We hire out walking robot characters to museums and trade fairs. We need a two-legged humanoid robot with arms, hands and a chest screen, to greet visitors, point the way and hand things over.

1. Adult size: 1.55 to 1.95 m tall standing upright, and no more than 650 mm wide with its arms hanging, so that it passes doors.
2. It walks at 1 m/s on level indoor floors, turns, crouches and stands up again, steered by radio.
3. It gestures and grips with five-finger hands, and holds 2 kg in each, at least 0.6 m from the shoulder.
4. Mass 55.5 kg.
5. Battery supply of 57.6 V nominal, to suit our chargers. One charge lasts an hour of mixed standing, gesturing and walking. One person changes the batteries without tools.
6. It carries our 13.3 inch monitor: 300 x 180 mm, 12 V, VESA 75.
7. It wears our character's helmet and goggles, 1.1 kg together. The helmet has four M4 threads, 108 mm apart across the head and 68 mm fore and aft. The robot must still see the floor ahead of its feet.
8. It hangs from our gantry for starting: two slings on a 400 mm spreader beam, for DIN 580 M8 eyes.
9. A handler behind it cuts all limb drives with one hand. Releasing the stop must not restart them.
10. Visitors will touch it: no sharp edges within reach.
11. A worn joint drive is replaced from stock with hand tools, without fitting work.
12. We need 50 a year. A precision machine shop will build them; there is no budget for moulds, dies or casting patterns. This is a premium product, and performance comes before price.

The designer's answer:

**What the joints must hold**

I size the joints for 62.5 kg, because that is what my parts list comes to. The brief asks for 55.5 kg, and I return to that at the end. The weight is 613 N.

The worst steady case is one leg carrying everything on a bent knee. With thigh and shank of 400 mm each and the knee bent 54 degrees, the knee stands 400 x sin 27 = 182 mm ahead of the load line: 111 N m. At 90 degrees it is 173 N m for a moment. Sideways, the leg stands 115.5 mm outside its hip roll axis: 613 x 0.1155 = 71 N m. With 2 kg in each hand the knee holds 118 N m; the hip roll doesn't carry the standing leg, which outweighs that load.

In the arm, 2 kg at 387 mm from the elbow is 7.6 N m. The hand adds 1.9 and the forearm about 1, so the elbow holds 10.5 N m. With the arm stretched out, the grip is 719 mm from the shoulder, which holds about 26 N m.

**Nineteen axes, three drives**

Each leg gets yaw, roll and pitch at the hip, a knee and an ankle. Each arm gets pitch, roll and yaw at the shoulder and an elbow. With the waist that makes 19. A sixth leg axis, ankle roll, would let the robot stand still on one foot. It would also put another drive of about 0.7 kg some 800 mm below the hip, or 0.45 kg m² more to swing. I leave it out: the foot is a bar 286 mm long and 34 mm wide, and sideways balance comes from the hips and from stepping.

One drive size for all axes would be simplest to stock, but a drive fit for the hip weighs about 2 kg, and ten of the axes need only a third of that. Three sizes save some 13 kg. Each has a frameless motor, a stepped planetary reducer that can be driven backwards, a crossed roller bearing and a hollow shaft. At 87 % efficiency:

- Large, 107 x 74 mm, 30:1, for waist and hips: 3.1 x 30 x 0.87 = 81 N m, rated 75, peak 220. That covers the 71 N m of hip roll. At hip pitch it holds the weight 122 mm off the axis. The waist needs less torque, but its bearing carries the whole upper body.
- The same drive at 45.8:1 for the knee: rated 120 against 111 N m, or 118 with full hands, peak 360. In the gears, the planets' second step has 16 teeth instead of 15, and the output ring follows.
- Medium, 78 x 64 mm, 38:1, for shoulder pitch and roll and for the ankles: rated 28 against the shoulder's 26 N m. The ankle's peak is held to 59 N m, which carries the weight 96 mm ahead of the pivot.
- Small, 66 x 61.5 mm, 29.8:1, for shoulder yaw and elbow: rated 11 against the elbow's 10.5 N m. With the upper arm level and the elbow bent square, the yaw axis has the grip at 387 + 18.5 = 405.5 mm and holds about 11 N m, which leaves no margin.

**Keeping the shin light**

A knee drive at the knee is the plain answer. It puts 2 kg at 400 mm from the hip, 0.32 kg m² on every step. So the knee drive sits in line with the hip pitch drive, inside a cup that joins that drive to the thigh. A 44 mm crank and a 400 mm rod work the knee as a parallelogram. A toothed belt on a pulley of that radius would have to pull 360 / 0.044 = 8.2 kN, more than I would trust to a belt that fits a thigh 40 mm wide.

The knee moves from -15 to 117 degrees. I set the lever at 51 degrees, the middle, so that the rod loses leverage equally at both ends: 8.18 / cos 66 = 20.1 kN there at full torque. The rod is 42CrMo4. Its eyes have 2 x 3.5 x 10 = 70 mm² beside the bush, so they see 117 MPa in mid-range and 287 at the ends. The rod is bowed to pass the crank and the thigh's rear wall; I estimate that it would yield at 22 kN when pushed. The controller lowers the peak torque toward the ends, which also spares the drive's bearing. The crank is a fork that holds its pin on both sides, and its far end runs in a bush in the thigh shell, which relieves the drive's bearing.

The ankle works the same way, with a 42 mm crank a quarter of the way down the shank and a 7075 rod.

**Links from billet**

At 50 robots a year and without moulds, the loaded links are milled from 7075. A cutter must reach every pocket, so thigh and shank are boxes split lengthwise and screwed together round their rods. Torso frames, upper arms and forearms are 6061. Flat panels are laser-cut 5052, and body covers, trays and cable bushes are printed PA12. Where a left link differs from the right one, it is its mirror image.

Two dowels locate each drive housing in its link. They are pressed into the housing and slip into holes reamed 0.05 mm larger, so a drive from stock fits any link made for its size. Sockets, leads and the knee's gears differ, so the stock needs at least six kinds. Waist, hip yaw and shoulder yaw end on lugs that meet polyurethane sleeves on posts milled from the solid.

**A torso round two batteries**

Two packs of 28.8 V and 15 Ah in series give 57.6 V and 864 Wh. A backpack would hang their 5 kg about 150 mm behind the hip pitch axes, a constant 7 N m. Instead they lie across the torso, 52 mm behind those axes. The torso is 200 mm wide and 148 mm deep, and the packs slide in from the right onto blade sockets. Two side frames, a base and a top plate make the box. A bulkhead carries two computers, whose fans draw through the slotted front panel.

The screen hangs on one bent 3 mm sheet, with straps over the top plate and bands round the sides. Two posts carry the head computer and a plate with the helmet's four holes. The goggles block the view ahead, so the depth camera sits under the head plate and looks 52 degrees down, between goggles and screen. It meets the floor about 1.3 m ahead.

Limb leads run from drive to drive through the hollow shafts, in PTFE liners of 11 mm bore in the large drives and 6 mm in the others. They are gripped on the axis and twist, so no slip rings are needed. The knee's own lead stands still, flat in a groove along its drive.

**Stopping a machine without brakes**

The stop button is on the back, about 1.45 m up. It opens the contactor and a latching relay together, and only a separate reset button sets the relay again. The computers stay on. Brakes in 19 drives would add mass and length, so I fit none: without power the robot folds. It must be started and parked on the gantry. Its fall could hurt a visitor, so among people it must stand and walk under a gantry on wheels, with both slings on its eyes and little slack. The jerk on the eyes has to be worked out, and the gantry must follow it through turns, crouches and doors, with the stop button in the handler's reach and room for the arms to point.

**Assembly and service**

Drives are built and calibrated on the bench. The pelvis takes the hip yaw drives; the finished torso is set on it and screwed from below; then come legs, head and arms. A knee drive comes out once the thigh is opened and its lid is unscrewed from the cup.

**Check**

1. Size: met, 1.75 m tall and about 520 mm wide over the arms and the right shoulder's cable loops. The upper arms hang, but the forearms stay bent forward, because hands hanging straight down would meet the thighs.
2. Walking at 1 m/s, crouching: the drives hold the steady loads; torques and speeds in motion have to be worked out, then tested. The feet have no force sensors. A radio receiver for steering is on the belly; its range is to be tested.
3. Hands: reach met, 719 mm. Stretched out, 2 kg is within the ratings by 5 to 7 %, on estimated arm masses; with the elbow bent square, shoulder yaw has no margin. The arm's masses have to be worked out first; if they take yaw past 11 N m, it needs a stronger motor. Then to be tested, as is the hands' own grip.
4. Mass: missed, about 62.5 kg. 7 kg must come out, first from the walls of the milled links, and whether they can give that much has to be worked out. Question to the buyer: would 62.5 kg do?
5. Voltage met. One hour allows a mean of 864 W, of which computers, fans and screen take about 120; to be tested. The packs need no tools, but the right arm hangs in front of them and must be held up, and the plug in the lower computer's lead, which hangs there, moved aside. Whether one person manages is to be tested.
6. Monitor: met, with four M4 holes on a 75 mm square and a 12 V outlet.
7. Helmet and floor view: met, with holes 108 x 68 mm apart and the camera aimed about 1.1 m ahead of the toes. The robot cannot see straight ahead, so its driver must.
8. Gantry: met for starting, two M8 eyes with about 310 N each, where DIN 580 allows about 950 at up to 45 degrees. Whether they can catch a fall has yet to be worked out. The beam must hang within 0.5 m of the eyes, so that the slings clear the helmet.
9. Stop: met in the circuit, at the price of the fall, unless the one contactor welds shut. Whether it needs a second in series has to be worked out.
10. Edges: missed in part. Most outer edges are broken by the cutter. It leaves those inside the knee and ankle forks, the rod slots and the screw notches square, where a finger can reach them, so the shop must break them by hand, 0.5 mm, before anodising; the model doesn't show this yet. The forks can still pinch. A soft gaiter must cover each knee and ankle, which may cost some range and has to be tested; until then the robot stays away from visitors.
11. Drive exchange: provided for by the dowels; to be tested.
12. Volume: no moulds, dies or patterns needed. Not costed.

In strength, the thinnest margins are the knee's: the rod at the range's ends, and gear teeth that I estimate at 780 MPa at peak torque against 860 endurable. That has the five planets share evenly, which they won't quite do. Teeth and rod must be worked out in full, and the knee's peak torque lowered if they fall short.

**Still open**

The model below does not yet include:

- the wheeled gantry and the proof of the eyes: holds up release;
- the gaiters over knees and ankles: hold up release;
- the broken edges in forks, rod slots and screw notches: hold up release;
- the proof of the knee's teeth and rod, and of the single contactor: holds up release;
- the sums for torques and speeds in motion, and for the arm's masses: hold up release;
- the lighter links: they hold up release unless the buyer accepts 62.5 kg.

design.py (build123d, millimetres) builds the pieces and their assembly, and ends with product, the parts list, where each made piece names the folder of its shop programs. Its other words: bodies: what moves as one, the first standing still; joins: how the copies of a body hold; joints: a tree, each at 0 in the pose drawn; loops: pins that close a linkage; couples: gears, screws, belts and cables; cables: drawn only; order: each copy with the way it comes from, and how far; show: about six seconds of the product at work; yearly: how many are made in a year; spec: the ratings, loads, sizes and flows of such a product; drives: what moves each axis; tools: tool points with their payload; balances: it walks, flies, swims or balances; tolerances: datums, sizes and fits that matter, by piece. Part 1 of 5:

FILE: design.py
"""Full-size electric humanoid with 19 body axes, two five-finger hands, a chest screen and a helmet.

x is forward, y the robot's left, z up. Limbs are drawn for the left side, each link about its own joint.
"""
import functools
import math
from types import SimpleNamespace as Sizes

from build123d import *


X, Y, Z = Vector(1, 0, 0), Vector(0, 1, 0), Vector(0, 0, 1)

# ---------------------------------------------------------------- axes
HIP_Y, HIP_DROP, HIP_X, LEG_Y = 87.5, 174, 39.5, 115.5
THIGH, SHANK, ANKLE_HEIGHT = 400, 400, 68
SHOULDER, SHOULDER_TILT = Vector(5.5, 155.5, 430), 25
SHOULDER_ROLL = Vector(-5.5, 56.5, -16.5)
UPPER_ARM, ELBOW, WRIST = 134, Vector(18.5, 0, -198), Vector(257, 0, -18)

# Degrees from the straight pose, in the left side's sense; the left knee follows from the floor.
POSE = {
    "right": {"hip yaw": 0, "hip roll": -2, "hip pitch": -23, "knee": 54, "shoulder pitch": 13, "shoulder roll": -5, "shoulder yaw": -3, "elbow": 25},
    "left": {"hip yaw": -1, "hip roll": -3, "hip pitch": -18, "shoulder pitch": 12, "shoulder roll": -2, "shoulder yaw": 2, "elbow": 12},
}
RANGE = {"waist": (-135, 135), "hip yaw": (-25, 25), "hip roll": (-25, 25), "hip pitch": (-180, 145), "knee": (-15, 117), "ankle": (-50, 30),
         "shoulder pitch": (-164, 164), "shoulder roll": (-19, 178), "shoulder yaw": (-74, 255), "elbow": (-72, 150)}

# ---------------------------------------------------------------- threads and fits
PITCH = {2: 0.4, 2.5: 0.45, 3: 0.5, 4: 0.7, 5: 0.8, 6: 1, 8: 1.25}
CLEARANCE = {2: 2.4, 2.5: 2.9, 3: 3.4, 4: 4.5, 5: 5.5, 6: 6.6}
CAP_HEAD = {2: (3.8, 1.5), 2.5: (4.5, 2), 3: (5.5, 2.5), 4: (7, 3), 5: (8.5, 4), 6: (10, 5)}  # ISO 4762: head, key
SUNK_HEAD = 2.24  # ISO 10642: head over thread diameter
PLAY = 0.05  # comes off a spigot's diameter
COVER_PLAY = 0.2  # comes off a spigot that only carries a cover
PRESS = 0.03  # goes on a ground pin's diameter
DOWEL_GRIP = 0.02  # comes off the reamer for a dowel that only its fit holds
# Where two or more dowels join two pieces, they are pressed into one and slip into holes of the other that are reamed so much larger.
# At a large output their holes lie in zones of this diameter about their places.
DOWEL_SLIP, DOWEL_POSITION = 0.05, 0.02
BEARING_GRIP, BOND_GAP = 0.01, 0.03  # on a journal (k5); in a seat whose ring is bonded, clamped or slides
BUSH_GRIP, SEAL_GRIP = 0.04, 0.25  # on the outside of a wrapped bush, and of a lip seal
SLEEVE_GAP = 0.4  # round a drive that hangs on its pilot
LEAD_IN = 0.4
EDGE_BREAK, PANEL_BREAK = 0.5, 0.3  # on the outer edges of links and panels that are too long to tumble

# ---------------------------------------------------------------- drives
# z is the axis, 0 the output face. mount, out: thread, count, radius. Bearings: bore, outside, width.
LIP, LIP_GAP, CAP_FLANGE, NECK, SEAL_WIDTH = 5, 1, 3, 8, 4
MOUNT_FACE = -LIP - LIP_GAP
SPIGOT_HEIGHT = 2
REAR, SHIELD_SPIGOT, SHIELD_FLANGE, SHIELD_LAND, PAD, BOARD, COVER_BACK, SCALLOP = 13, 0.8, 2, 3, 0.5, 1.2, 1.6, 3
OUTPUT_PLATE, OUTPUT_SPIGOT, CAGE, CAGE_GAP, ROW_GAP, RING_PEGS, RING_SLEEVE, SUN_WIDTH, SHAFT_FLAT = 3.5, 1.5, 1.2, 0.3, 0.4, 8, 1.8, 6, 0.4
WINDING_GAP, STATOR_SHOULDER = 0.8, 2  # air round the end turns; the ledge that the stack stops on
INNER_SHARE = 0.42  # of a crossed roller bearing's section
# The room between the output bearing and its cap scatters from 0.12 to 0.54. It is measured, and the shim is taken from strip of 0.15 to 0.6 that is thicker by the pinch.
SHIM = Sizes(thickness=0.3, pinch=0.03, width=3.5, relief=0.6)
CLAMP_GAP = 0.2  # the output flange ends so far short of the output ring, so that their screws pinch even the narrowest inner ring
ROTOR_CUP = Sizes(rim=1.5, web=2.5, collar=0.8, ledge=1.5, gap=1)  # the magnet ring's seat; gap: the air at both ends
# A wave spring presses the rear rotor bearing with 40 N, and with 24 to 46 N over the scatter of its room, 0.85 to 1.39.
WAVE_SPRING = Sizes(fitted=1, free=2, width=2, newtons=40)
# Each encoder is a multipole ring with a read head of its own. The poles are 1.3 mm wide, so a track's field falls to a thousandth within 3 mm.
# Rings and board all stop on machined faces: the gap scatters by 0.15, and by 0.43 at the very worst. room: beside the rings; lip, step: their stops.
ENCODER = Sizes(thickness=1.5, track=4.5, between=2, gap=0.5, room=0.6, lip=0.4, step=0.5, hub=0.8, head=Vector(4, 4, 0.9))
BOARD_SEAT = Sizes(r=22.5, boss=6, height=0.4, dowel=2, dowel_x=-6, dowel_length=4)  # the board lies on two bosses, which leave the pad squeezed by a fifth
# Sockets with two bullet contacts and two signal poles: length, width and height, the depth of the mouth, and the steady current. They bear twice that as a peak.
LEG_SOCKET = Sizes(name="Large drive socket", size=Vector(16, 20, 8.4), mouth=8, amps=30)  # XT60 contacts, 3.5 mm
ARM_SOCKET = Sizes(name="Drive socket", size=Vector(10, 15, 5.6), mouth=5, amps=15)  # XT30 contacts, 2 mm
OUTPUT_PEG, CABLE_BUSH, GRIP_HEIGHT, GRIP_WIDTH = 4, 2.4, 4.5, 12
TUBE_WALL, LINER_WALL, LINER_RIM, LINER_PAST = 0.5, 0.5, 1, 0.8  # the liner reaches so far past the last metal
LEG_LEAD, FLAT_LEAD = 6, 3  # across the sleeve; thickness of the knee's own lead
LEAD_GROOVE = Sizes(width=11, depth=3.4, corner=2.1)  # along a large drive's outside, for that flat lead
COVER_BUSH = Sizes(hole=14, bore=10, flange=17, height=1)
KEY_TOP = -1.5  # where the housing's dowels end


def drive_sizes(**given):
    s = Sizes(**given)
    s.dowel_hole, s.key_hole = s.dowel + DOWEL_SLIP * (len(s.dowel_angles) > 1), s.key + DOWEL_SLIP
    s.gear_top = -NECK - s.bearing[2]
    s.flange_back = s.gear_top + OUTPUT_SPIGOT
    s.planet_top = s.flange_back - OUTPUT_PLATE - CAGE_GAP - CAGE
    s.row_split = s.planet_top - s.faces[1] - ROW_GAP / 2
    s.planet_bottom = s.planet_top - sum(s.faces) - ROW_GAP
    s.web_top = round(s.planet_bottom - CAGE - CAGE_GAP, 2)
    s.web_bottom = s.web_top - s.rotor_bearing[2] - 1
    s.sun, s.planet = (s.module * teeth for teeth in s.teeth)
    s.cage_r = (s.sun + s.planet) / 2 + 2.5
    s.stack_top = s.web_bottom - ROTOR_CUP.collar
    s.stack_bottom = s.stack_top - s.stack
    s.end = REAR - s.length
    s.spring_seat = s.end + 0.5
    s.rear_bearing = s.spring_seat + WAVE_SPRING.fitted
    s.rear_shoulder = s.rear_bearing + s.rotor_bearing[2]
    s.cup_back = s.rear_shoulder + 0.5
    s.pad_top = s.end - SHIELD_FLANGE - SHIELD_LAND
    s.board_top = s.pad_top - BOARD_SEAT.height
    s.board_back = s.board_top - BOARD
    s.track_face = s.board_top + ENCODER.head.Z + ENCODER.gap
    s.tail = s.track_face + ENCODER.thickness + ENCODER.room
    s.ring_seat, s.ring_stop = s.rotor_bearing[0] - 2 * ENCODER.step, s.rear_bearing - 0.3
    s.output_track = s.tube / 2 + 0.5 + ENCODER.track / 2
    s.rotor_track = s.output_track + ENCODER.track + ENCODER.between
    s.pocket = 2 * s.rotor_track + ENCODER.track + 2
    s.liner = s.tube - 2 * TUBE_WALL
    s.bore = s.liner - 2 * LINER_WALL
    s.stator_od, s.cover_bore, s.rear_r = s.od - 12, s.od - 13, s.od / 2 - 3
    s.lead_r, s.socket_x = (s.board - s.lead) / 2 - 2, -(s.board - s.socket.size.X) / 2 + 1.5
    return s


# teeth: sun and planet. faces: the widths of the planets' two meshes. dowel: in the output flange; dowel_reach: inside and outside it. key: the two dowels from the housing into its link.
LARGE = drive_sizes(name="Large", od=107, length=74, bearing=(70, 86, 8), neck=75, seal=82, pilot=86, mount=(4, 8, 49), out=(5, 8, 29), spigot=30,
                    dowel=6, dowel_reach=(6, 4), dowel_angles=(0, 90, 270), key=5, key_length=16, key_angle=34, cap_angle=90,
                    faces=(6.5, 7.1), module=1.25, teeth=(22, 18), planets=5, nose=16.5, peg=5, peg_r=32.5, peg_length=3, rotor_bearing=(17, 26, 5), rotor=(74, 66), stack=18, turns=3,
                    tube=13, board=88, rear_screws=6, lead=6, socket=LEG_SOCKET)
MEDIUM = drive_sizes(name="Medium", od=78, length=64, bearing=(40, 56, 8), neck=45, seal=52, pilot=58, mount=(3, 6, 35.5), out=(4, 6, 15), spigot=16,
                     dowel=3, dowel_reach=(5, 3), dowel_angles=(0,), key=3, key_length=12, key_angle=120, cap_angle=0,
                     faces=(4.4, 4.7), module=0.8, teeth=(20, 20), planets=5, nose=11.5, peg=3, peg_r=21.5, peg_length=3, rotor_bearing=(12, 21, 5), rotor=(50, 43), stack=12, turns=2.5,
                     tube=8, board=63, rear_screws=6, lead=4, socket=ARM_SOCKET)
SMALL = drive_sizes(name="Small", od=66, length=61.5, bearing=(30, 55, 10), neck=35, seal=42, pilot=46, mount=(3, 6, 30), out=(4, 6, 11.5), spigot=12,
                    dowel=3, dowel_reach=(5, 3), dowel_angles=(0,), key=3, key_length=12, key_angle=120, cap_angle=0,
                    faces=(3.4, 3.7), module=0.6, teeth=(25, 29), planets=4, nose=11.5, peg=3, peg_r=21.5, peg_length=2, rotor_bearing=(12, 21, 5), rotor=(38, 32), stack=10, turns=2,
                    tube=8, board=52, rear_screws=4, lead=4, socket=ARM_SOCKET)
# Reducers: stepped planets between a fixed ring and an output ring (Wolfrom). By set: its drive, and the teeth of the planets' second step, shifted by 0.3 if under 17.
# Like planets fit evenly spaced, since 2 (sun + planet) / planets and (sun + planet) (planet - step) / (planets x the steps' common factor) are whole in every set.
# Root stress at the peak torque (Lewis, without the gain of the shift): 500, 780, 580 and 470 MPa; the case-hardened teeth endure 860.
GEAR_SETS = {"Large": (LARGE, 15), "Knee": (LARGE, 16), "Medium": (MEDIUM, 17), "Small": (SMALL, 23)}


def ratio_of(gears):
    """30, 45.8, 38 and 29.8 to 1."""
    s, step = GEAR_SETS[gears]
    sun, planet = s.teeth
    fixed, output = sun + 2 * planet, sun + planet + step
    return round((1 + fixed / sun) / (1 - fixed * step / (output * planet)), 1)


def seat(origin, way, across):
    """Where a drive's output face lies on a link: it looks along way, and its socket looks against across."""
    return Plane(origin=origin, x_dir=across, z_dir=way)


# ---------------------------------------------------------------- pelvis and hips
PELVIS = Sizes(depth=124, width=304, corner=52, top=-10, deck=4, edge=(3, 6), end_holes=(48, 72, 108, 132), end_hole_z=-46, pedestal=67, wall=4, cavity_y=66, lead_holes=[(-46, 34), (-46, -34)], lead_d=12,
               cover_width=176, cover_z=(-14, -64), cover_crown=11, cover_screws=(-72, 0, 72), cover_screw_z=-47)
WAIST_HUB = seat((0, 0, 20), -Z, X)
WAIST_SEAT = seat(WAIST_HUB.origin, -Z, X.rotate(Axis.Z, 180 / LARGE.mount[1]))  # the stop posts stand between its bolts
YAW_SEAT = seat((0, HIP_Y, -68), -Z, X)
YAW_HUB = seat((0, 0, HIP_DROP + YAW_SEAT.origin.Z), -Z, X)
ROLL_SEAT = seat((-32, 0, 0), X, -Z)
ROLL_HUB = seat((ROLL_SEAT.origin.X - HIP_X, 0, 0), X, -Y)
PITCH_SEAT = seat((0, 22.5, 0), Y, X)
PITCH_HUB = seat((0, PITCH_SEAT.origin.Y - LEG_Y, 0), Y, X - Z)
KNEE_SEAT = seat((0, -14, 0), Y, Z)
HIP = Sizes(ring=57, disc=46, disc_thickness=11, sleeve_end=-84, slope_start=-48, waist=40, cable_z=74, cable_d=10,
            saddle_end=-38, saddle_half=40, saddle_front=-12, groove=(11, 9), pad=8.5)
CUP = Sizes(od=112, floor=4.5, flange=125, flange_thickness=5, holes=12, screw_r=59, dowel=4, scallop=(12, 3.5))  # scallop: radius and depth, between the holes
# Stops: a lug meets a buffer sleeve on a post that is milled from the solid. 220 N m press with 4.2 kN, and bend the post with 110 MPa and the lug with 130.
YAW_STOP = Sizes(post=12, buffer=20, height=8, half=6)
WAIST_STOP = Sizes(r=55, angle=25, reach=55.5, blend=11)  # touches at 138 degrees either way
HIP_STOP = Sizes(r=57, angle=45, reach=58, blend=2.6, lugs=(-90, 0, 90))  # one post between two lugs, at 29 degrees either way; the third lug serves the other hip
SPLITTER = Sizes(x=(34, 54), half=18, height=32, ear=5)

# ---------------------------------------------------------------- legs; outlines are belts round circles (x, z, radius; negative is hollow)
THIGH_OUTLINE = ((0, 0, 63), (-143, -170, -150), (-293, -262, -300), (1, -408, 20), (44, -410, 26), (-330, -350, 400), (560, -130, -500))
THIGH_ROOM = ((0, 0, 55), (-143, -170, -158), (-293, -262, -308), (15, -333, 7), (54, -333, 7), (560, -130, -508))
THIGH_SIZES = Sizes(half=20, seam=-11, wall=6, head_wall=7, floor=3, edge=3, fork=14, fork_top=-345, cap_end=-412, cap_x=63, lid_pocket=((34, -175, 17), (35, -316, 21)),
                    front_screws=(-47, -118, -189, -261, -333, -370), rear_screws=(-60, -110, -189, -261, -325), dowel=4, notch=5,
                    tie_holes=(-14, -94, -163, -216, -289, -351), tie_d=4)
FAIRING = Sizes(x=(14, 58), top=-66, bottom=-146, high=22, low=7, wall=2, screws=((36, -88), (36, -128)), foot=3.5)
THIGH_STRIP = Sizes(y=-3, width=15, thickness=0.5, angles=(10, 170))  # guards the thigh's head
SHANK_OUTLINE = ((0, 0, 17), (-46, -24, -26), (-9, -99, 46), (-27, -174, -30), (-597, -250, -600), (0, -400, 14), (49, -374, 8), (37, 6, 20), (28, 34, 13))
SHANK_ROOM = ((-7, -31, 6.5), (-46, -24, -32), (-9, -99, 40), (-27, -174, -36), (-597, -250, -606), (14.5, -356, 6.5), (44.5, -356, 6.5), (44.5, -30, 6.5))
SHANK_SIZES = Sizes(half=13.5, wall=6, floor=2, edge=1.5, rod_slot=5.5, slot_z=-24, foot_slot=8.5, front_end=-338, rear_end=-372, boss=3, boss_d=86,
                    front_screws=(-10, -85, -165, -245, -325), rear_screws=(-190, -270, -350), notch=4, window=70)
ANKLE_SEAT = seat((-9, -10.5, -99), Y, Z)
CRANK_COVER = Sizes(r=47, points=8, hollow=40, height=13, wall=2, screw_r=43, screws=4, foot=4, boss=9)
# Parallelograms: arm length, and how far the lever stands above the link's x
# The knee's rod pulls while the leg carries weight: 8.2 kN at 360 N m in mid-range, 6.7 kN at the rated 120 N m at the range's ends.
# It bears the peak at the ends too, pushed or pulled; there the controller lowers the peak, to keep the force on the drive's bearing as in mid-range.
# The ankle's rod is pushed with 1.9 kN at most, and would buckle at 6.2 kN.
# width: of the rod's eyes and necks; bar: of the rest. post: what joins the crank's two cheeks, from and to along it, and its half width.
KNEE_LINK = Sizes(arm=44, lever=51, pin=12, bush=14, width=10, bar=14, neck=78, eye=10.5, crank=8.5, cheek=6, post=(-9, 14, 11), hub=36, drive=LARGE)
ANKLE_LINK = Sizes(arm=42, lever=-10, pin=8, bush=10, width=7, bar=10, neck=36, depth=10, eye=8, blend=30, crank=6.5, cheek=4, post=(-27, -19, 7), hub=21, drive=MEDIUM)
# The knee rod's flanks (along it from the crank, forward, radius): bowed round the crank's post and the thigh's rear wall, and bellied where the walls leave room
KNEE_ROD = Sizes(rear=((36, -32, -30), (80, 54.5, 60), (120, -103, -100), (370, -33, -30)), front=((240, -287, 300), (130, 308.5, -300)))
PIN_HEAD = 1.5  # height, and how far it stands out
# The knee's crank also runs in a lined bush in the thigh shell. That takes 5.2 of the rod's 8.2 kN, and leaves the drive's bearing 3 kN.
CRANK_JOURNAL = Sizes(bush=(20, 23, 5), boss=36, cable_way=11)
CRANK_GUIDE = Sizes(bore=7.5, bend=3 * LEG_LEAD, exit=14, play=0.15)
KNEE_LEAD_SLOT = Sizes(r=52, width=8, length=18, bush=1)  # in the thigh lid; bush: the wall of its lining
KNEE_STOPS, ANKLE_STOP = (-17, 119), 32  # metal meets metal
ANKLE_LEAD_WAY = 5  # between the knee rod's eye and the stop's wedge, with the knee stretched to its stop
KNEE_BUFFER = Sizes(at=117.3, post=12, d=20, length=8, pad=16)  # catches the crank ahead of the stop; its post stands on a pad of this radius that joins the bush's boss
THIGH_BLOCK = Sizes(width=34, length=48, height=7, screws=22)
THIGH_BLOCK_SEAT = seat((33, LIP - THIGH_SIZES.half, -108), Y, X)
# Pivots: two flanged bushes (ISO 3547: bore, outside, length) on a pin that sits in a pocket in each cheek; gap is half the fork's width.
KNEE_PIVOT = Sizes(bush=(15, 17, 9), flange=23, gap=THIGH_SIZES.fork, pocket=2.2, screw=5)
ANKLE_PIVOT = Sizes(bush=(12, 14, 7), flange=20, gap=SHANK_SIZES.foot_slot, pocket=2, screw=4)
BUSH_FLANGE, END_PLAY, FORK_ROOM, KNEE_DOWEL = 1, 0.1, 0.5, 24
FOOT = Sizes(heel=-68, toe=218, width=34, flank=(-46, -30), pad=8, arch=(-2, 88), arch_height=7, corner=7, rod_slot=(22, 64, -22), rod_gap=8.5, instep_hole=(110, 3, -40),
             back=((218, -55), (198, -41, 16), (140, -42, 120), (76, -20, 60), (49, 3, 10), (16, 3, 8), (8, 15, 12), (-15, 15, 12), (-17, -24, 20), (-58, -40, 14), (-68, -51)))

# ---------------------------------------------------------------- torso
TORSO = Sizes(depth=148, half=100, corner=12, base_top=56, base_chamfer=(15, 22), top=450, lid=6, frame=22, skin=3, shoulder_skin=5, top_rim=14, rim_x=59, panel=2, belly_top=104,
              base_screws=(-45, 0, 45), top_screws=(-45, 45), panel_screws=(122, 188, 254, 340, 430), belly_screws=(68, 92), back_screws=(68, 188, 310, 430), window=80, window_z=408, window_depth=13)
TORSO.x, TORSO.inner = SHOULDER.X, TORSO.half - TORSO.frame
TORSO.front, TORSO.back = TORSO.x + TORSO.depth / 2 - TORSO.panel, TORSO.x - TORSO.depth / 2 + TORSO.panel
TORSO.screw_y = TORSO.inner + 5
GRILLE = Sizes(slots=10, pitch=7.5, width=5, bar=5, rows=((123, 185), (191, 253)), posts=((-30, 112), (30, 112)), post=8)  # so many slots on each side of the middle bar
INTAKE = (259, 328)  # a third row, only as wide as the upper fan; behind the screen
BACK_VENT = Sizes(slots=9, rows=((270, 345), (351, 381)), stop_z=405, stop_hole=22.5, buttons={"Stop button": 0, "Reset button": 45})
PACK = Sizes(x=-12, depth=80, height=100, z=(187, 297), corner=7, gap=0.3, lead_in=1.5, end_gap=0.5, catch=0.8, tab=2.5, tab_room=4, tab_proud=4, notch=(26, 22, 34))
BLADE = Sizes(z=(-3.2, 3.2), width=14, thickness=1.5, length=12)  # the pack socket's minus and plus
TRAY = Sizes(gap=0.5, wall=2, side=20, rib_x=25, rib=(6, 8), peg=4, peg_drop=5, peg_length=4)
BULKHEAD = Sizes(x=32, thickness=3, z=(100, 447), half=87, screws=(110, 242, 352), access=6.5, shoulder_z=357, shoulder_y=66, lead_d=20,
                 leads=((65, 223), (65, 333), (0, 356), (-28, 356), (28, 356)))
COMPUTER = Sizes(size=104, height=28, z=(172, 290), y=-8, screws=90, fan=80, fan_height=10, fan_screws=71.5)
FAN_DUCT = Sizes(size=84, height=4.3, grip=1.2)  # from a fan to the grille, so that it draws no exhaust
POWER_BOARD = Sizes(width=150, height=82, z=405, screws=(114, 72), standoff=6, thickness=1.6)
# Its plugs and studs, from its middle toward the robot's right and up
POWER_PLUGS = {"Pack minus": (-30, -32), "Legs minus": (-15, -32), "Legs plus": (0, -32), "Contactor": (32, -32), "Waist": (49, -33), "Left arm": (-69, -22), "Right arm": (69, -22),
               "Bus adapter": (-56, -13), "Contactor leads": (-6, -13), "Contactor coil": (8, -13), "Brake resistor": (37, -13), "Stop button": (-10, 36), "Reset button": (5, 36),
               "Upper computer": (-32, 35), "Lower computer": (66, 35), "Head computer": (44, 36), "Screen": (30, 36)}
CONTACTOR_AT, ADAPTER_AT = (-36, 402), (16, 414)  # y, z on the bulkhead
RESISTOR_AT = (47, 407)  # y, z on the back panel, which cools it
IMU_SEAT = Plane((TORSO.x, 66, WAIST_SEAT.origin.Z - MOUNT_FACE))  # on the torso's floor, beside the waist drive
JUNCTION_BOX = Sizes(y=-38, z=80, size=(50, 44), depth=27, wall=2, screws=32, screw_z=68)
RADIO_AT, RADIO_LEAD_AT = (JUNCTION_BOX.y, 88), (JUNCTION_BOX.y, JUNCTION_BOX.screw_z)  # y, z on the belly panel, under that box
EYE_BOLT_AT, EYE_BOLT_SHANK, EYE_BOSS = (-22, 85), 13, (21, 4)
HEAD_LEAD = Sizes(x=-42, d=20)  # hole in the top plate
LOOM_ENTRIES, LOOM_HOLE = ((-46, 424, TORSO.shoulder_skin), (-46, 366, TORSO.shoulder_skin), (52, 120, TORSO.skin)), 10  # x, z and wall in the right frame
GROMMET_WALL, GROMMET_LIP, GROMMET_FLANGE = 1.5, 1, 2
SCREEN = Sizes(width=300, height=180, z=348, front=136, thickness=11, back=(150, 110), vesa=75, chin=22, bezel=4, pane_room=1.2,
               plugs=(285, 300), plug=(22, 7, 10))  # on its right edge: 12 V and video
BRACKET = Sizes(x=92, thickness=3, bend=3, strap=30, strap_y=73, strap_end=38, band=(264, 282), band_end=30, half=88, top=444, neck=40, window=(48, 90))

# ---------------------------------------------------------------- head
POST = Sizes(x=-2, width=25, y=50, thickness=6, step=568, top=607, screws=7)
HEAD_PLATE = Sizes(x=(-72, 100), half=64, corner=34, thickness=4, screws=((-34, 54), (34, 54)), window=52)
HEAD_COMPUTER = Sizes(x=(-14, 47), z=(474, 564), screws=(492, 546), vent_x=(26, 42), vents=11, vent_pitch=5, vent_z=492, port=(12, 9),
                      plug_x=18, power_z=545, video_z=495, plug=(7, 22, 14), usb_z=(512, 528), usb=(5, 12))
SPEAKER = Sizes(d=122, z=520, x=(54, 80), screws=24, screw_z=473, bracket=(44, 30), bracket_top=500, hole=2.2, hole_pitch=6, hole_rings=7, slits=(160, 305))
HELMET = Sizes(x=15, z=606, length=110, r=98, wall=5, rim=((-140, 546), (-46, 546, 14), (-32, 603, 14), (64, 603, 60), (140, 620)), pad=(128, 628, 670, 24),
               rail=((-90, 556), (-58, 550, 4), (-40, 609, 10), (62, 609, 6), (76, 622, 8), (60, 640, 6), (-50, 640, 20)),
               patch=((-62, 636), (38, 636), (54, 676, 4), (28, 688), (22, 710), (-62, 710)), rear_slots=((-66, 564), (-61, 580), (-56, 596)), rail_eye=(58, 624),
               shroud=((22, 626, 6), (50, 652, 10), (26, 680, 8)), shroud_eye=(39, 653), teeth=range(-32, 49, 8), tooth_rows=(611.5, 635), lug=(-34, 700))
GOGGLES = Sizes(z=580, eye=33, x=(128, 222), d=36, splay=33, bridge=(150, 208, 600, 612))
CAMERA = Sizes(x=94, z=590, tilt=52, screw_x=80)  # it looks at the floor, between goggles and screen

# ---------------------------------------------------------------- arms
SHOULDER_SEAT = seat((0, 8, 0), Y, X)  # on the pitch link
SHOULDER_HUB = seat(SHOULDER_SEAT.origin - SHOULDER_ROLL, Y, X)  # the same face, from the roll axis
ARM_ROLL_SEAT = seat((37, 0, 0), X, Y)
ARM_ROLL_HUB = seat(ARM_ROLL_SEAT.origin, X, Z)
ARM_YAW_HUB = seat((0, 0, -16), -Z, Y)  # its stop lug looks inboard
ARM_YAW_SEAT = seat(ARM_YAW_HUB.origin - Z * UPPER_ARM, -Z, X)
ELBOW_HUB = seat((0, 29, 0), Y, -X)
ELBOW_SEAT = seat(ELBOW + ELBOW_HUB.origin, Y, Vector(1, 0, -4))
MOUNT = Sizes(side=88, corner=24, nose=84, screws=(32.5, -35, 29.5))
ARM = Sizes(ring=42, saddle_end=-18, saddle_pad=(-9, 41), pad=5, plate=13, crown=60, cap=42, cap_seat=7.5, plate_hub=30, plate_half=28, cup=38, cup_top=-110, gusset_top=-72, ledge=5,
            plate_screws=(17, (-86, -102)), plate_grip=5, bore=44, flange=55, flange_thickness=5, spigot=14, elbow_r=35, elbow_half=28, bore_end=-152,
            hub_r=28, seam=170, bore_start=92, tube=55)
ARM_STOP = Sizes(post=6, buffer=9, height=5.5, half=3, r=33.5, reach=35, blend=2.1)  # touches at -77 and 257 degrees; 32 N m bend post and lug with 150 and 170 MPa
LOOP_TIES = (18, 9, 0)  # out from the axis, on the back of the right roll drive
PLATE_WAY = Sizes(width=5, depth=10.8)  # the arm's cable bends into it at 12 mm radius
# Rows along the link: place, then the two pairs of limits across it, and how square the section is.
UPPER_ARM_ROWS = ((-21, -29, 29, -29, 29, 2), (-50, -28, 28, -28, 28, 2), (-80, -26.5, 27, -26.5, 26.5, 2.05), (-110, -26, 30, -27, 27, 2.3), (-140, -25, 38, -28.5, 28.5, 3),
                  (-170, -23, 50, -32, 32, 4.4), (-205, -22, 59, -34, 34, 5.4), (-240, -22, 61, -34, 34, 5))
FOREARM_ROWS = ((-34, -27, 39, -37, 37, 5), (0, -27, 39, -39, 34, 5), (35, -27, 38, -44, 25, 4), (68, -27, 34, -46, 16, 3), (102, -27, 30, -46, 11, 2.3),
                (136, -27, 27.5, -45.5, 9.5, 2.05), (170, -27, 27, -45, 9, 2))
ELBOW_ROOM = ((-45, -60), (14, -60), (38, -30, 30), (48, -12, 20), (104, 14), (104, 60), (-45, 60))  # what the upper arm sweeps
CHEEK_LAND = ((26, 27), (76, 1, 6), (104, 14), (104, 60), (26, 60))  # blunts the cheek's upper edge, which would run out to a feather
FOREARM_GRIP, FOREARM_WAY = 8.5, (12, -25)
# The hand's cable: a groove between the elbow's screws, then a recess that leads it out where the upper arm never comes
ELBOW_GROOVE = Sizes(length=20, width=3.4, depth=7.8, recess=((24, -4, 8.5), (31, -22, 8.5)), recess_depth=5)
CONVERTER = Sizes(y=-7, width=12, height=26, length=52, foot=2, screws=34)  # the hand's supply, in the forearm's bore
HAND = Sizes(stub=50, palm=(33, 149), knuckle=(160, 4), fingers={"index": 33, "middle": 11, "ring": -11, "little": -33}, phalanx=42, tip=56, width=17, lever=6, lever_angle=50,
             pin=3, fan=0.14, curl=5, thumb=(72, -25, 22), thumb_knuckle=21, seam=2, screws=(128, 27), slits=7, back_screws=((58, 24), (106, 24)), finger_screws=(14, 29))


# ================================================================ sketches and features
def polar(r, degrees):
    return r * math.cos(math.radians(degrees)), r * math.sin(math.radians(degrees))


def outline(*corners):
    """A face through corners (x, y); a third number rounds the corner, or chamfers it if negative."""
    edges, ends = [], []
    for k, corner in enumerate(corners):
        p, size = Vector(corner[:2]), corner[2] if len(corner) > 2 else 0
        a, b = ((Vector(corners[(k + step) % len(corners)][:2]) - p).normalized() for step in (-1, 1))
        half = math.radians(a.get_angle(b)) / 2
        back = size / math.tan(half) if size > 0 else -size
        ends.append((p + a * back, p + b * back, p + (a + b).normalized() * (size / math.sin(half) - size) if size > 0 else None))
    for (start, end, middle), following in zip(ends, ends[1:] + ends[:1]):
        if middle is not None:
            edges.append(Edge.make_three_point_arc(start, middle, end))
        edges += [Edge.make_line(u, v) for u, v in ((start, start if middle is not None else end), (end, following[0])) if (u - v).length > 1e-6]
    return Face(Wire(edges))


def box(x0, x1, y0, y1, corner=0):
    return outline((x0, y0, corner), (x1, y0, corner), (x1, y1, corner), (x0, y1, corner))


def disc(r, x=0, y=0):
    return Face(Wire.make_circle(r, Plane((x, y, 0))))


def belt(circles, inset=0):
    """The face that a belt closes anticlockwise round circles (x, y, r); it passes outside those of negative radius."""
    circles = [(Vector(x, y), r - inset) for x, y, r in circles]
    spans = []
    for (a, ra), (b, rb) in zip(circles, circles[1:] + circles[:1]):
        way = (b - a).normalized().rotate(Axis.Z, math.degrees(math.asin((ra - rb) / (b - a).length)))
        spans.append((a + way.cross(Z) * ra, b + way.cross(Z) * rb, way))
    edges = []
    for (_, arrive, way), (start, end, _) in zip(spans[-1:] + spans, spans):
        if (arrive - start).length > 1e-6:
            edges.append(Edge.make_tangent_arc(arrive, way, start))
        edges.append(Edge.make_line(start, end))
    return Face(Wire(edges))


def limits_at(circles, inset, z):
    """Rear and front x of a belt outline at height z."""
    chord = belt(circles, inset).intersect(Edge.make_line((-200, z), (200, z)))
    xs = [v.X for v in chord.vertices()]
    return round(min(xs), 1), round(max(xs), 1)


def prism(face, plane, start, end, mode=Mode.ADD):
    extrude(plane.offset(start) * face, amount=end - start, dir=plane.z_dir, mode=mode)


def upright(face, z0, z1, mode=Mode.ADD):
    """A plan (x, y), extruded along z."""
    prism(face, Plane.XY, z0, z1, mode)


def across(face, y0, y1, mode=Mode.ADD):
    """A side view (x, z), extruded along y."""
    prism(face, Plane.XZ, -y0, -y1, mode)


def ahead(face, x0, x1, mode=Mode.ADD):
    """A front view (y, z), extruded along x."""
    prism(face, Plane.YZ, x0, x1, mode)


def turned(*corners, on=Plane.XY, mode=Mode.ADD):
    """A half section (r, z), revolved about the plane's normal."""
    revolve(on.location * (Plane.XZ * outline(*corners)), Axis(on.origin, on.z_dir), mode=mode)


def ring(bore, outside, z0, z1, edge=0, on=Plane.XY):
    turned((bore / 2, z0, -edge), (outside / 2, z0, -edge), (outside / 2, z1, -edge), (bore / 2, z1, -edge), on=on)


def holes(points, way, *section):
    """Cuts a half section (r, depth) in from each point; way looks out of the metal."""
    tool = Solid.revolve(Plane.XZ * outline((0, -section[0][1]), *[(r, -depth) for r, depth in section], *([(0, -section[-1][1])] if section[-1][0] else [])), 360, Axis.Z)
    add([Plane(p, z_dir=way).location * tool for p in points], mode=Mode.SUBTRACT)


def drill(points, way, d, depth):
    holes(points, way, (d / 2, 0), (d / 2, depth))


def tap(points, way, d, depth):
    """A blind thread; its core hole goes three pitches deeper and ends in the drill's point."""
    core, floor = (d - PITCH[d]) / 2, depth + 3 * PITCH[d]
    holes(points, way, (d / 2, 0), (d / 2, depth), (core, depth), (core, floor), (0, floor + core * math.tan(math.radians(20))))


def sink(points, way, d, depth):
    """Clearance and countersink for ISO 10642."""
    head, shank = SUNK_HEAD * d / 2, CLEARANCE[d] / 2
    holes(points, way, (head, 0), (shank, head - shank), (shank, depth))


def deep_sink(points, way, d, depth, spot, above):
    """A countersink in the floor of a spot face."""
    holes(points, way, (spot / 2, -above), (spot / 2, 0))
    sink(points, way, d, depth)


def counterbore(points, way, d, depth, above):
    """Clearance under each point, and room for an ISO 4762 head above it."""
    head = CAP_HEAD[d][0] / 2 + 0.25
    holes(points, way, (head, -above), (head, 0), (CLEARANCE[d] / 2, 0), (CLEARANCE[d] / 2, depth))


def circle_of(count, r, z=0, on=Plane.XY, start=None):
    """Evenly spaced points, half a step off the plane's x unless a start is given."""
    return [on.from_local_coords((*polar(r, (180 / count if start is None else start) + 360 * k / count), z)) for k in range(count)]


def mount_bolts(s, on):
    return circle_of(*s.mount[1:], -LIP_GAP, on)


def output_bolts(s, on, grip):
    return circle_of(*s.out[1:], grip, on)


def keys(s, z, on=Plane.XY):
    return [on.from_local_coords((*polar(s.mount[2], side * s.key_angle), z)) for side in (-1, 1)]


def output_dowels(s, z, on=Plane.XY):
    return [on.from_local_coords((*polar(s.out[2], angle), z)) for angle in s.dowel_angles]


def drive_seat(s, on, reach):
    """Room for a drive behind a lip: sleeve bore, pilot bore with its lead-in, the countersunk bolt circle and two dowel holes."""
    sleeve, pilot = (s.od + SLEEVE_GAP) / 2, s.pilot / 2
    room = [(0, MOUNT_FACE - reach), (sleeve, MOUNT_FACE - reach), (sleeve, MOUNT_FACE)] if reach else [(0, MOUNT_FACE)]
    turned(*room, (pilot + LEAD_IN, MOUNT_FACE), (pilot, MOUNT_FACE + LEAD_IN), (pilot, -LIP_GAP), (0, -LIP_GAP), on=on, mode=Mode.SUBTRACT)
    sink(mount_bolts(s, on), on.z_dir, s.mount[0], LIP)
    drill(keys(s, -LIP_GAP, on), on.z_dir, s.key_hole, LIP)


def drive_hub(s, on, depth, dowel=None):
    """The face that goes on a drive's output: pilot bore with its lead-in, and the dowel holes."""
    holes([on.origin], -on.z_dir, (s.spigot / 2 + LEAD_IN, 0), (s.spigot / 2, LEAD_IN), (s.spigot / 2, depth))
    drill(output_dowels(s, 0, on), -on.z_dir, s.dowel_hole, dowel or s.dowel_reach[1] + 1)


def flowing(rows, plane):
    """A smooth solid through rows (place along the plane's normal, u0, u1, v0, v1, n); n = 2 is an ellipse, 5 nearly square."""
    sections = []
    for place, u0, u1, v0, v1, n in rows:
        points = []
        for c, s in (polar(1, 360 * k / 32) for k in range(32)):
            r = (abs(c) ** n + abs(s) ** n) ** (-1 / n)
            points.append(plane.from_local_coords(((u0 + u1 + (u1 - u0) * r * c) / 2, (v0 + v1 + (v1 - v0) * r * s) / 2, place)))
        sections.append(Wire([Edge.make_spline(points, periodic=True, parameters=list(range(33)))]))
    return Solid.make_loft(sections)


def other_side(piece):
    with BuildPart() as part:
        add(mirror(piece, Plane.XZ, mode=Mode.PRIVATE))
    return part.part


def both(points):
    """Points and their images on the robot's right."""
    return [Vector(p[0], side * p[1], p[2]) for p in map(tuple, points) for side in (1, -1)]


# ================================================================ standard parts
def hex_socket(key, top, depth):
    upright(outline(*[polar(key / math.sqrt(3), 60 * k) for k in range(6)]), top - depth, top, Mode.SUBTRACT)


def make_cap_screw(d, length):
    head, key = CAP_HEAD[d]
    with BuildPart() as part:
        turned((0, -length), (d / 2, -length, -0.12 * d), (d / 2, 0), (head / 2, 0), (head / 2, d), (0, d))
        hex_socket(key, d, 0.55 * d)
    return part.part


def make_countersunk_screw(d, length):
    head = SUNK_HEAD * d / 2
    with BuildPart() as part:
        turned((0, -length), (d / 2, -length, -0.1 * d), (d / 2, d / 2 - head), (head, 0), (0, 0))
        hex_socket(0.62 * d, 0, 0.4 * d)
    return part.part


def make_tapping_screw(d, length):
    with BuildPart() as part:
        turned((0, -length), (d / 2, -length, -0.3 * d), (d / 2, 0), (0.95 * d, 0), (0.95 * d, 0.75 * d, 0.4 * d), (0, 0.75 * d))
    return part.part


def make_dowel(d, length):
    with BuildPart() as part:
        turned((0, 0), (d / 2, 0, -d / 10), (d / 2, length, -d / 10), (0, length))
    return part.part


def make_ring(bore, outside, width):
    """Bushes, spacers, seals and encoder rings, as fitted."""
    with BuildPart() as part:
        ring(bore, outside, 0, width)
    return part.part


def make_flanged_bush(pivot):
    """z = 0 is its thrust face."""
    bore, outside, length = pivot.bush
    r = (outside + BUSH_GRIP) / 2
    with BuildPart() as part:
        turned((bore / 2, 0, -0.3), (pivot.flange / 2, 0), (pivot.flange / 2, -BUSH_FLANGE), (r, -BUSH_FLANGE), (r, -length, -0.4), (bore / 2, -length))
    return part.part


def make_grommet(hole, wall):
    """z = 0 is the face of the wall that it is pushed in from."""
    r, bore = hole / 2, hole / 2 - GROMMET_WALL
    with BuildPart() as part:
        turned((bore, 1.5, 0.8), (r + GROMMET_FLANGE, 1.5, 1), (r + GROMMET_FLANGE, 0), (r, 0), (r, -wall), (r + GROMMET_LIP, -wall), (r - 0.3, -wall - 1.5), (bore, -wall - 1.5, 0.8))
    return part.part


def make_bearing_ring(sizes, outer, share=0.32):
    bore, outside, width = sizes
    split = bore + share * (outside - bore)
    return make_ring(split + 0.1, outside, width) if outer else make_ring(bore, split, width)


# ================================================================ the drive, in three sizes
def cap_screws(s, z):
    return circle_of(2, s.mount[2], z, start=s.cap_angle)


def rear_screws(s, z):
    return circle_of(s.rear_screws, s.rear_r, z)


def shield_screws(s, z):
    """They hold the end shield against the wave spring until the cover's screws are in."""
    return circle_of(3, s.rear_r, z, start=0)


def board_screws(z):
    return circle_of(2, BOARD_SEAT.r, z, start=90)


def board_dowels(z):
    return [p + X * BOARD_SEAT.dowel_x for p in board_screws(z)]


def output_ring_screws(s, z):
    """Every other hole of the output flange takes a screw from inside as well."""
    return circle_of(*s.out[1:], z)[::2]


def pegs(s):
    return circle_of(RING_PEGS, s.peg_r, s.web_top)


def output_pegs(s):
    """Between the bolts, but not behind a dowel; they take the torque from the output ring into the output flange."""
    return [p for k, p in enumerate(circle_of(*s.out[1:], s.flange_back, start=0)) if 360 * k / s.out[1] not in s.dowel_angles]


def peg_holes(s, points, way, depth):
    holes(points, way, (s.peg / 2 + LEAD_IN, 0), (s.peg / 2, LEAD_IN), (s.peg / 2, depth))


def motor_ring(s, inner):
    return disc(s.stator_od / 2 - STATOR_SHOULDER) - disc(inner)


def cup_bore(s):
    return s.rotor[1] / 2 - ROTOR_CUP.rim


def motor_room(s):
    """The ring-shaped recesses for the end turns and the rotor, in the housing's web and in the end shield."""
    reach, gap = s.turns + WINDING_GAP, ROTOR_CUP.gap
    upright(motor_ring(s, s.rotor[0] / 2), s.stack_bottom - reach, s.stack_top + reach, Mode.SUBTRACT)
    upright(motor_ring(s, cup_bore(s) - gap), s.stack_top, s.web_bottom + gap, Mode.SUBTRACT)


def lead_groove(s, depth=LEAD_GROOVE.depth, corner=0):
    if s is LARGE:
        upright(box(-s.od, depth - s.od / 2, -LEAD_GROOVE.width / 2, LEAD_GROOVE.width / 2, corner), -s.length, 0, Mode.SUBTRACT)


def make_housing(s):
    top, gear, motor, bearing = MOUNT_FACE - CAP_FLANGE, (s.bearing[1] + BOND_GAP) / 2, s.stator_od / 2, (s.rotor_bearing[1] + BOND_GAP) / 2
    with BuildPart() as part:
        turned((gear, top, -LEAD_IN), (s.od / 2, top, -LEAD_IN), (s.od / 2, s.end, -LEAD_IN), (motor, s.end, -LEAD_IN), (motor, s.stack_top), (motor - STATOR_SHOULDER, s.stack_top),
               (motor - STATOR_SHOULDER, s.web_bottom), (bearing, s.web_bottom, -LEAD_IN), (bearing, s.web_top - 1), (bearing - 1.2, s.web_top - 1), (bearing - 1.2, s.web_top), (gear, s.web_top))
        motor_room(s)
        lead_groove(s)
        tap(circle_of(*s.mount[1:], top), Z, s.mount[0], 9.5)
        tap(cap_screws(s, top), Z, 2.5, 6.5)
        tap(rear_screws(s, s.end), -Z, 2.5, 7.5)
        tap(shield_screws(s, s.end), -Z, 2, 5)
        peg_holes(s, pegs(s), Z, s.peg_length + 0.5)
        drill(keys(s, KEY_TOP), Z, s.key, s.key_length + 0.5)
    return part.part


def make_seal_cap(s):
    """Clamps the output bearing's outer ring through the shim and is relieved over the inner ring, holds the lip seal, and is the drive's pilot."""
    bottom, bore, pilot, seal_floor = MOUNT_FACE - CAP_FLANGE, s.neck / 2 + 1.5, (s.pilot - PLAY) / 2, -LIP_GAP - 0.5 - SEAL_WIDTH
    recess, clamp = (s.bearing[1] + BOND_GAP) / 2, SHIM.thickness - SHIM.pinch - NECK
    land, relief = s.bearing[1] / 2 - SHIM.width, SHIM.relief - NECK
    with BuildPart() as part:
        turned((s.seal / 2, -LIP_GAP, -0.3), (pilot, -LIP_GAP, -LEAD_IN), (pilot, MOUNT_FACE), (s.od / 2, MOUNT_FACE), (s.od / 2, bottom), (recess, bottom, -0.3),
               (recess, clamp), (land, clamp), (land, relief), (bore, relief), (bore, seal_floor), (s.seal / 2, seal_floor))
        lead_groove(s, corner=LEAD_GROOVE.corner)
        drill(circle_of(*s.mount[1:], MOUNT_FACE), Z, CLEARANCE[s.mount[0]], CAP_FLANGE)
        drill(keys(s, MOUNT_FACE), Z, s.key + 0.2, CAP_FLANGE)
        sink(cap_screws(s, MOUNT_FACE), Z, 2.5, CAP_FLANGE)
    return part.part


def make_bearing_shim(s):
    return make_ring(s.bearing[1] - 2 * SHIM.width, s.bearing[1] - 0.5, SHIM.thickness)


def make_output_flange(s):
    """The cable tube stops on the step in its bore, level with the output face."""
    bore, spigot, journal, shoulder = (s.tube + PLAY) / 2, (s.spigot - PLAY) / 2, (s.bearing[0] + BEARING_GRIP) / 2, s.bearing[0] / 2 + 1.8
    eye, recess, back = s.liner / 2 + 0.1, SPIGOT_HEIGHT - LINER_WALL, s.flange_back + CLAMP_GAP
    with BuildPart() as part:
        turned((eye + LINER_RIM, SPIGOT_HEIGHT), (spigot, SPIGOT_HEIGHT, -LEAD_IN), (spigot, 0), (s.neck / 2, 0, -0.6), (s.neck / 2, 0.5 - NECK), (shoulder, 0.5 - NECK), (shoulder, -NECK),
               (journal, -NECK), (journal, back, -LEAD_IN), (bore, back, -LEAD_IN), (bore, 0), (eye, 0), (eye, recess), (eye + LINER_RIM, recess))
        drill(output_bolts(s, Plane.XY, 0), Z, s.out[0], -s.flange_back)  # tapped through
        drill(output_dowels(s, 0), Z, s.dowel, s.dowel_reach[0] + 1)
        peg_holes(s, [p + Z * CLAMP_GAP for p in output_pegs(s)], -Z, OUTPUT_PEG + 1)
    return part.part


def shaft_flat(s, z0, z1):
    return box(s.nose / 2 - SHAFT_FLAT, s.nose, -s.nose, s.nose), z0, z1


def cup_hollow(s):
    return disc(cup_bore(s)) - disc(s.rotor_bearing[0] / 2 + 1.2), s.cup_back + ROTOR_CUP.web, s.web_bottom


def make_rotor_shaft(s):
    """The magnet ring is bonded on its cup, against the collar. The long, narrow gap between its bore and the cable tube keeps the gears' grease from the encoders."""
    bore, journal, nose, rim = s.tube / 2 + 0.5, (s.rotor_bearing[0] + BEARING_GRIP) / 2, (s.nose - PLAY) / 2, (s.rotor[1] - PLAY) / 2
    tip, collar, shoulder, tail = s.web_top + SUN_WIDTH + 0.5, s.rotor[1] / 2 + ROTOR_CUP.ledge, s.rotor_bearing[0] / 2 + 1.2, (s.ring_seat - BOND_GAP) / 2
    with BuildPart() as part:
        turned((bore, tip), (nose, tip, -0.3), (nose, s.web_top + 0.5), (journal, s.web_top + 0.5), (journal, s.web_bottom), (collar, s.web_bottom), (collar, s.stack_top), (rim, s.stack_top),
               (rim, s.cup_back, -LEAD_IN), (shoulder, s.cup_back), (shoulder, s.rear_shoulder), (journal, s.rear_shoulder), (journal, s.ring_stop), (tail, s.ring_stop), (tail, s.tail, -0.3), (bore, s.tail))
        upright(*cup_hollow(s), Mode.SUBTRACT)
        upright(*shaft_flat(s, s.web_top + 0.5, tip), Mode.SUBTRACT)  # drives the sun
    return part.part


def make_cable_tube(s):
    """Turns with the output and shields the cable from the rotor. It is faced to length, for its rear end is the stop of the output encoder's ring."""
    end = s.track_face + ENCODER.lip
    with BuildPart() as part:
        turned((s.liner / 2, end), (s.tube / 2, end, -0.15), (s.tube / 2, 0, -0.15), (s.liner / 2, 0))
    return part.part

def make_tube_liner(s):
    """Reaches beyond the tube's rear end, so that a lead meets no metal in the drive. Its rim is shut in between the output flange and the cable bush."""
    bore, outside, rim = s.bore / 2, (s.liner + BUSH_GRIP) / 2, s.liner / 2 + LINER_RIM
    end, under = s.track_face - LINER_PAST, SPIGOT_HEIGHT - LINER_WALL
    with BuildPart() as part:
        turned((bore, end), (outside, end), (outside, under), (rim, under), (rim, SPIGOT_HEIGHT), (bore, SPIGOT_HEIGHT, LINER_WALL))
    return part.part


def make_cable_bush(s):
    """Lies on the output's spigot, in the link's hub, and keeps the cable off the edges of both."""
    bore, outside, top = s.bore / 2, s.spigot / 2 - 0.15, SPIGOT_HEIGHT + CABLE_BUSH
    with BuildPart() as part:
        turned((bore, SPIGOT_HEIGHT), (outside, SPIGOT_HEIGHT, -LEAD_IN), (outside, top), (bore, top, 2))
    return part.part


def make_cover_bush():
    """Lines the eye of a large drive's rear cover where a lead passes it, at the waist and the knees, and is narrower than the liner. z = 0 is the cover's outside."""
    b, bore = COVER_BUSH, COVER_BUSH.bore / 2
    neck, top = (b.hole - COVER_PLAY) / 2, COVER_BACK + b.height
    with BuildPart() as part:
        turned((bore, 0, 1), (neck, 0, -0.3), (neck, COVER_BACK), (b.flange / 2, COVER_BACK), (b.flange / 2, top), (bore, top, 1))
    return part.part


def make_wave_spring(s):
    outside = s.rotor_bearing[1] - 0.4
    return make_ring(outside - 2 * WAVE_SPRING.width, outside, WAVE_SPRING.fitted)


def make_end_shield(s):
    """The rear rotor bearing slides in its bore, on the wave spring."""
    bearing, spigot, land, back = (s.rotor_bearing[1] + BOND_GAP) / 2, (s.stator_od - PLAY) / 2, (s.cover_bore - COVER_PLAY) / 2, s.end - SHIELD_FLANGE
    boss, roof = s.rear_shoulder - 0.3, s.tail + ENCODER.hub + ENCODER.room
    with BuildPart() as part:
        turned((bearing, boss, -0.3), (bearing + 1.7, boss), (bearing + 1.7, s.end + SHIELD_SPIGOT), (spigot, s.end + SHIELD_SPIGOT, -0.3), (spigot, s.end), (s.od / 2, s.end), (s.od / 2, back), (land, back),
               (land, s.pad_top, -LEAD_IN), (s.pocket / 2, s.pad_top), (s.pocket / 2, roof), (bearing - 2, roof), (bearing - 2, s.spring_seat), (bearing, s.spring_seat))
        for p in board_screws(0):
            upright(disc(BOARD_SEAT.boss / 2, p.X, p.Y), s.board_top, s.pad_top)
        motor_room(s)
        upright(motor_ring(s, cup_bore(s)), s.stack_bottom - ROTOR_CUP.gap, s.stack_bottom, Mode.SUBTRACT)
        lead_groove(s)
        drill(rear_screws(s, back), -Z, CLEARANCE[2.5], SHIELD_FLANGE)
        sink(shield_screws(s, back), -Z, 2, SHIELD_FLANGE)
        drill(board_screws(s.board_top), -Z, 2.5, 7)  # tapped through
        drill(board_dowels(s.board_top), -Z, BOARD_SEAT.dowel, 7)
        drill([(s.lead_r, 0, s.pad_top)], -Z, s.lead, 6)  # phase leads
    return part.part


def make_thermal_pad(s):
    with BuildPart() as part:
        ring(s.pocket, s.board, 0, PAD)
        for screw, dowel in zip(board_screws(0), board_dowels(0)):
            upright(belt([(screw.X, screw.Y, BOARD_SEAT.boss / 2 + 1), (dowel.X, dowel.Y, BOARD_SEAT.dowel / 2 + 0.5)]), 0, PAD, Mode.SUBTRACT)
        drill([(s.lead_r, 0, PAD)], Z, s.lead, PAD)
    return part.part


def make_driver_board(s):
    with BuildPart() as part:
        ring(s.liner, s.board, 0, BOARD)
        drill(board_screws(BOARD), Z, 2.7, BOARD)
        drill(board_dowels(BOARD), Z, BOARD_SEAT.dowel + PLAY, BOARD)
        drill([(s.lead_r, 0, BOARD)], Z, s.lead, BOARD)
    return part.part


def make_rear_cover(s):
    rim, back, bore, (length, width, _) = s.end - SHIELD_FLANGE, -s.length, s.cover_bore / 2, s.socket.size
    eye = COVER_BUSH.hole / 2 if s is LARGE else 0  # the large drive's bore goes right through
    with BuildPart() as part:
        turned((bore, rim, -0.3), (s.od / 2, rim, -LEAD_IN), (s.od / 2, back + 0.6, -0.8), (0.31 * s.od + 0.6, back + 0.6), (0.31 * s.od, back), (eye, back), (eye, back + COVER_BACK), (bore, back + COVER_BACK))
        for p in rear_screws(s, 0):
            upright(belt([(p.X, p.Y, 2.5), (1.3 * p.X, 1.3 * p.Y, 2.5)]), back, back + SCALLOP, Mode.SUBTRACT)
        drill(rear_screws(s, back), -Z, CLEARANCE[2.5], REAR)
        upright(box(-s.od, s.socket_x + length / 2 + 1, -width / 2 - 1, width / 2 + 1, 2.5), back, s.board_back, Mode.SUBTRACT)  # the socket's window
        lead_groove(s, s.od / 2 - bore + 1)
    return part.part


def make_stator(s):
    bore = s.rotor[0] + 1
    with BuildPart() as part:
        ring(bore, s.stator_od - PLAY, s.stack_bottom, s.stack_top)
        ring(s.rotor[0] + 2 * WINDING_GAP, s.stator_od - 2 * (STATOR_SHOULDER + WINDING_GAP), s.stack_bottom - s.turns, s.stack_top + s.turns, 1)  # the end turns, on both faces
    return part.part


def make_rotor(s):
    with BuildPart() as part:
        ring(s.rotor[1], s.rotor[0], s.stack_bottom, s.stack_top)
    return part.part


def gear_pegs(s, points, length):
    r = (s.peg - PLAY) / 2
    for p in points:
        turned((0, 0), (r, 0), (r, length, -LEAD_IN), (0, length), on=Plane(p))


def make_ring_gear(s):
    """The fixed ring; its sleeve passes the output ring and backs the output bearing."""
    outside, sleeve, bore, floor, top = (s.bearing[1] - PLAY) / 2, s.bearing[1] / 2 - RING_SLEEVE, s.sun / 2 + s.planet, s.web_top + CAGE, s.row_split - ROW_GAP / 2
    with BuildPart() as part:
        turned((sleeve, s.gear_top), (outside, s.gear_top), (outside, s.web_top, -LEAD_IN), (s.cage_r + 0.5, s.web_top), (s.cage_r + 0.5, floor), (bore, floor), (bore, top), (sleeve, top))
        gear_pegs(s, pegs(s), -s.peg_length)  # they take the torque into the housing's web
    return part.part


def make_output_ring(s, step):
    """Meshes with the planets' second step, and clamps the output bearing's inner ring, in which its plate is centred."""
    outside, bore, under, clamp = s.bearing[1] / 2 - RING_SLEEVE - 0.4, (s.sun + s.planet + s.module * step) / 2, s.flange_back - OUTPUT_PLATE, s.bearing[0] / 2 + 1.8
    spigot, top, bottom = (s.bearing[0] - BOND_GAP) / 2, s.flange_back, s.row_split + ROW_GAP / 2
    with BuildPart() as part:
        turned((s.tube / 2 + 0.5, top), (spigot, top, -0.3), (spigot, s.gear_top), (clamp, s.gear_top), (clamp, s.gear_top - 0.5), (outside, s.gear_top - 0.5), (outside, bottom, -LEAD_IN),
               (bore, bottom), (bore, under), (s.tube / 2 + 0.5, under))
        gear_pegs(s, output_pegs(s), OUTPUT_PEG)
        sink(output_ring_screws(s, under), -Z, s.out[0], OUTPUT_PLATE)
    return part.part


def make_planet_carrier(s, step):
    bottom, top, middle = s.planet_bottom, s.planet_top, s.row_split - ROW_GAP / 2
    first, second = (s.planet - PLAY) / 2, (s.module * step - PLAY) / 2
    with BuildPart() as part:
        ring(s.sun + 4, 2 * s.cage_r, bottom - CAGE, bottom)
        for p in circle_of(s.planets, (s.sun + s.planet) / 2):
            turned((0, bottom), (first, bottom), (first, middle), (second, middle), (second, top), (0, top), on=Plane(p))
        ring(s.sun + 4, 2 * s.cage_r, top, top + CAGE)
    return part.part


def make_sun(s):
    z0, z1 = s.web_top + 0.5, s.web_top + 0.5 + SUN_WIDTH
    with BuildPart() as part:
        upright(disc(s.sun / 2), z0, z1)
        upright(disc(s.nose / 2) - shaft_flat(s, z0, z1)[0].moved(Pos(PLAY / 2, 0)), z0, z1, Mode.SUBTRACT)
    return part.part


def make_output_encoder_ring(s):
    """Its lip stops on the cable tube's end."""
    e, bore, eye, outer = ENCODER, (s.tube + BOND_GAP) / 2, s.liner / 2 + 0.05, s.output_track + ENCODER.track / 2
    with BuildPart() as part:
        turned((eye, 0), (outer, 0), (outer, e.thickness), (bore, e.thickness), (bore, e.lip), (eye, e.lip))
    return part.part


def make_rotor_encoder_ring(s):
    """Its sleeve stops on the shaft's shoulder, and its steel hub reaches over the output's ring, so that both tracks lie side by side in one plane, z = 0."""
    e, bore, inner, outer = ENCODER, s.ring_seat / 2, s.rotor_track - ENCODER.track / 2, s.rotor_track + ENCODER.track / 2
    hub, top = s.tail - s.track_face, s.ring_stop - s.track_face
    with BuildPart() as part:
        turned((bore, hub), (inner, hub), (inner, 0), (outer, 0), (outer, hub + e.hub), (bore + 1.2, hub + e.hub), (bore + 1.2, top), (bore, top, -0.15))
    return part.part


def read_heads(s):
    """On the driver board: under the rotor's track, and across the bore from it under the output's."""
    return [(0, s.rotor_track), (0, -s.output_track)]
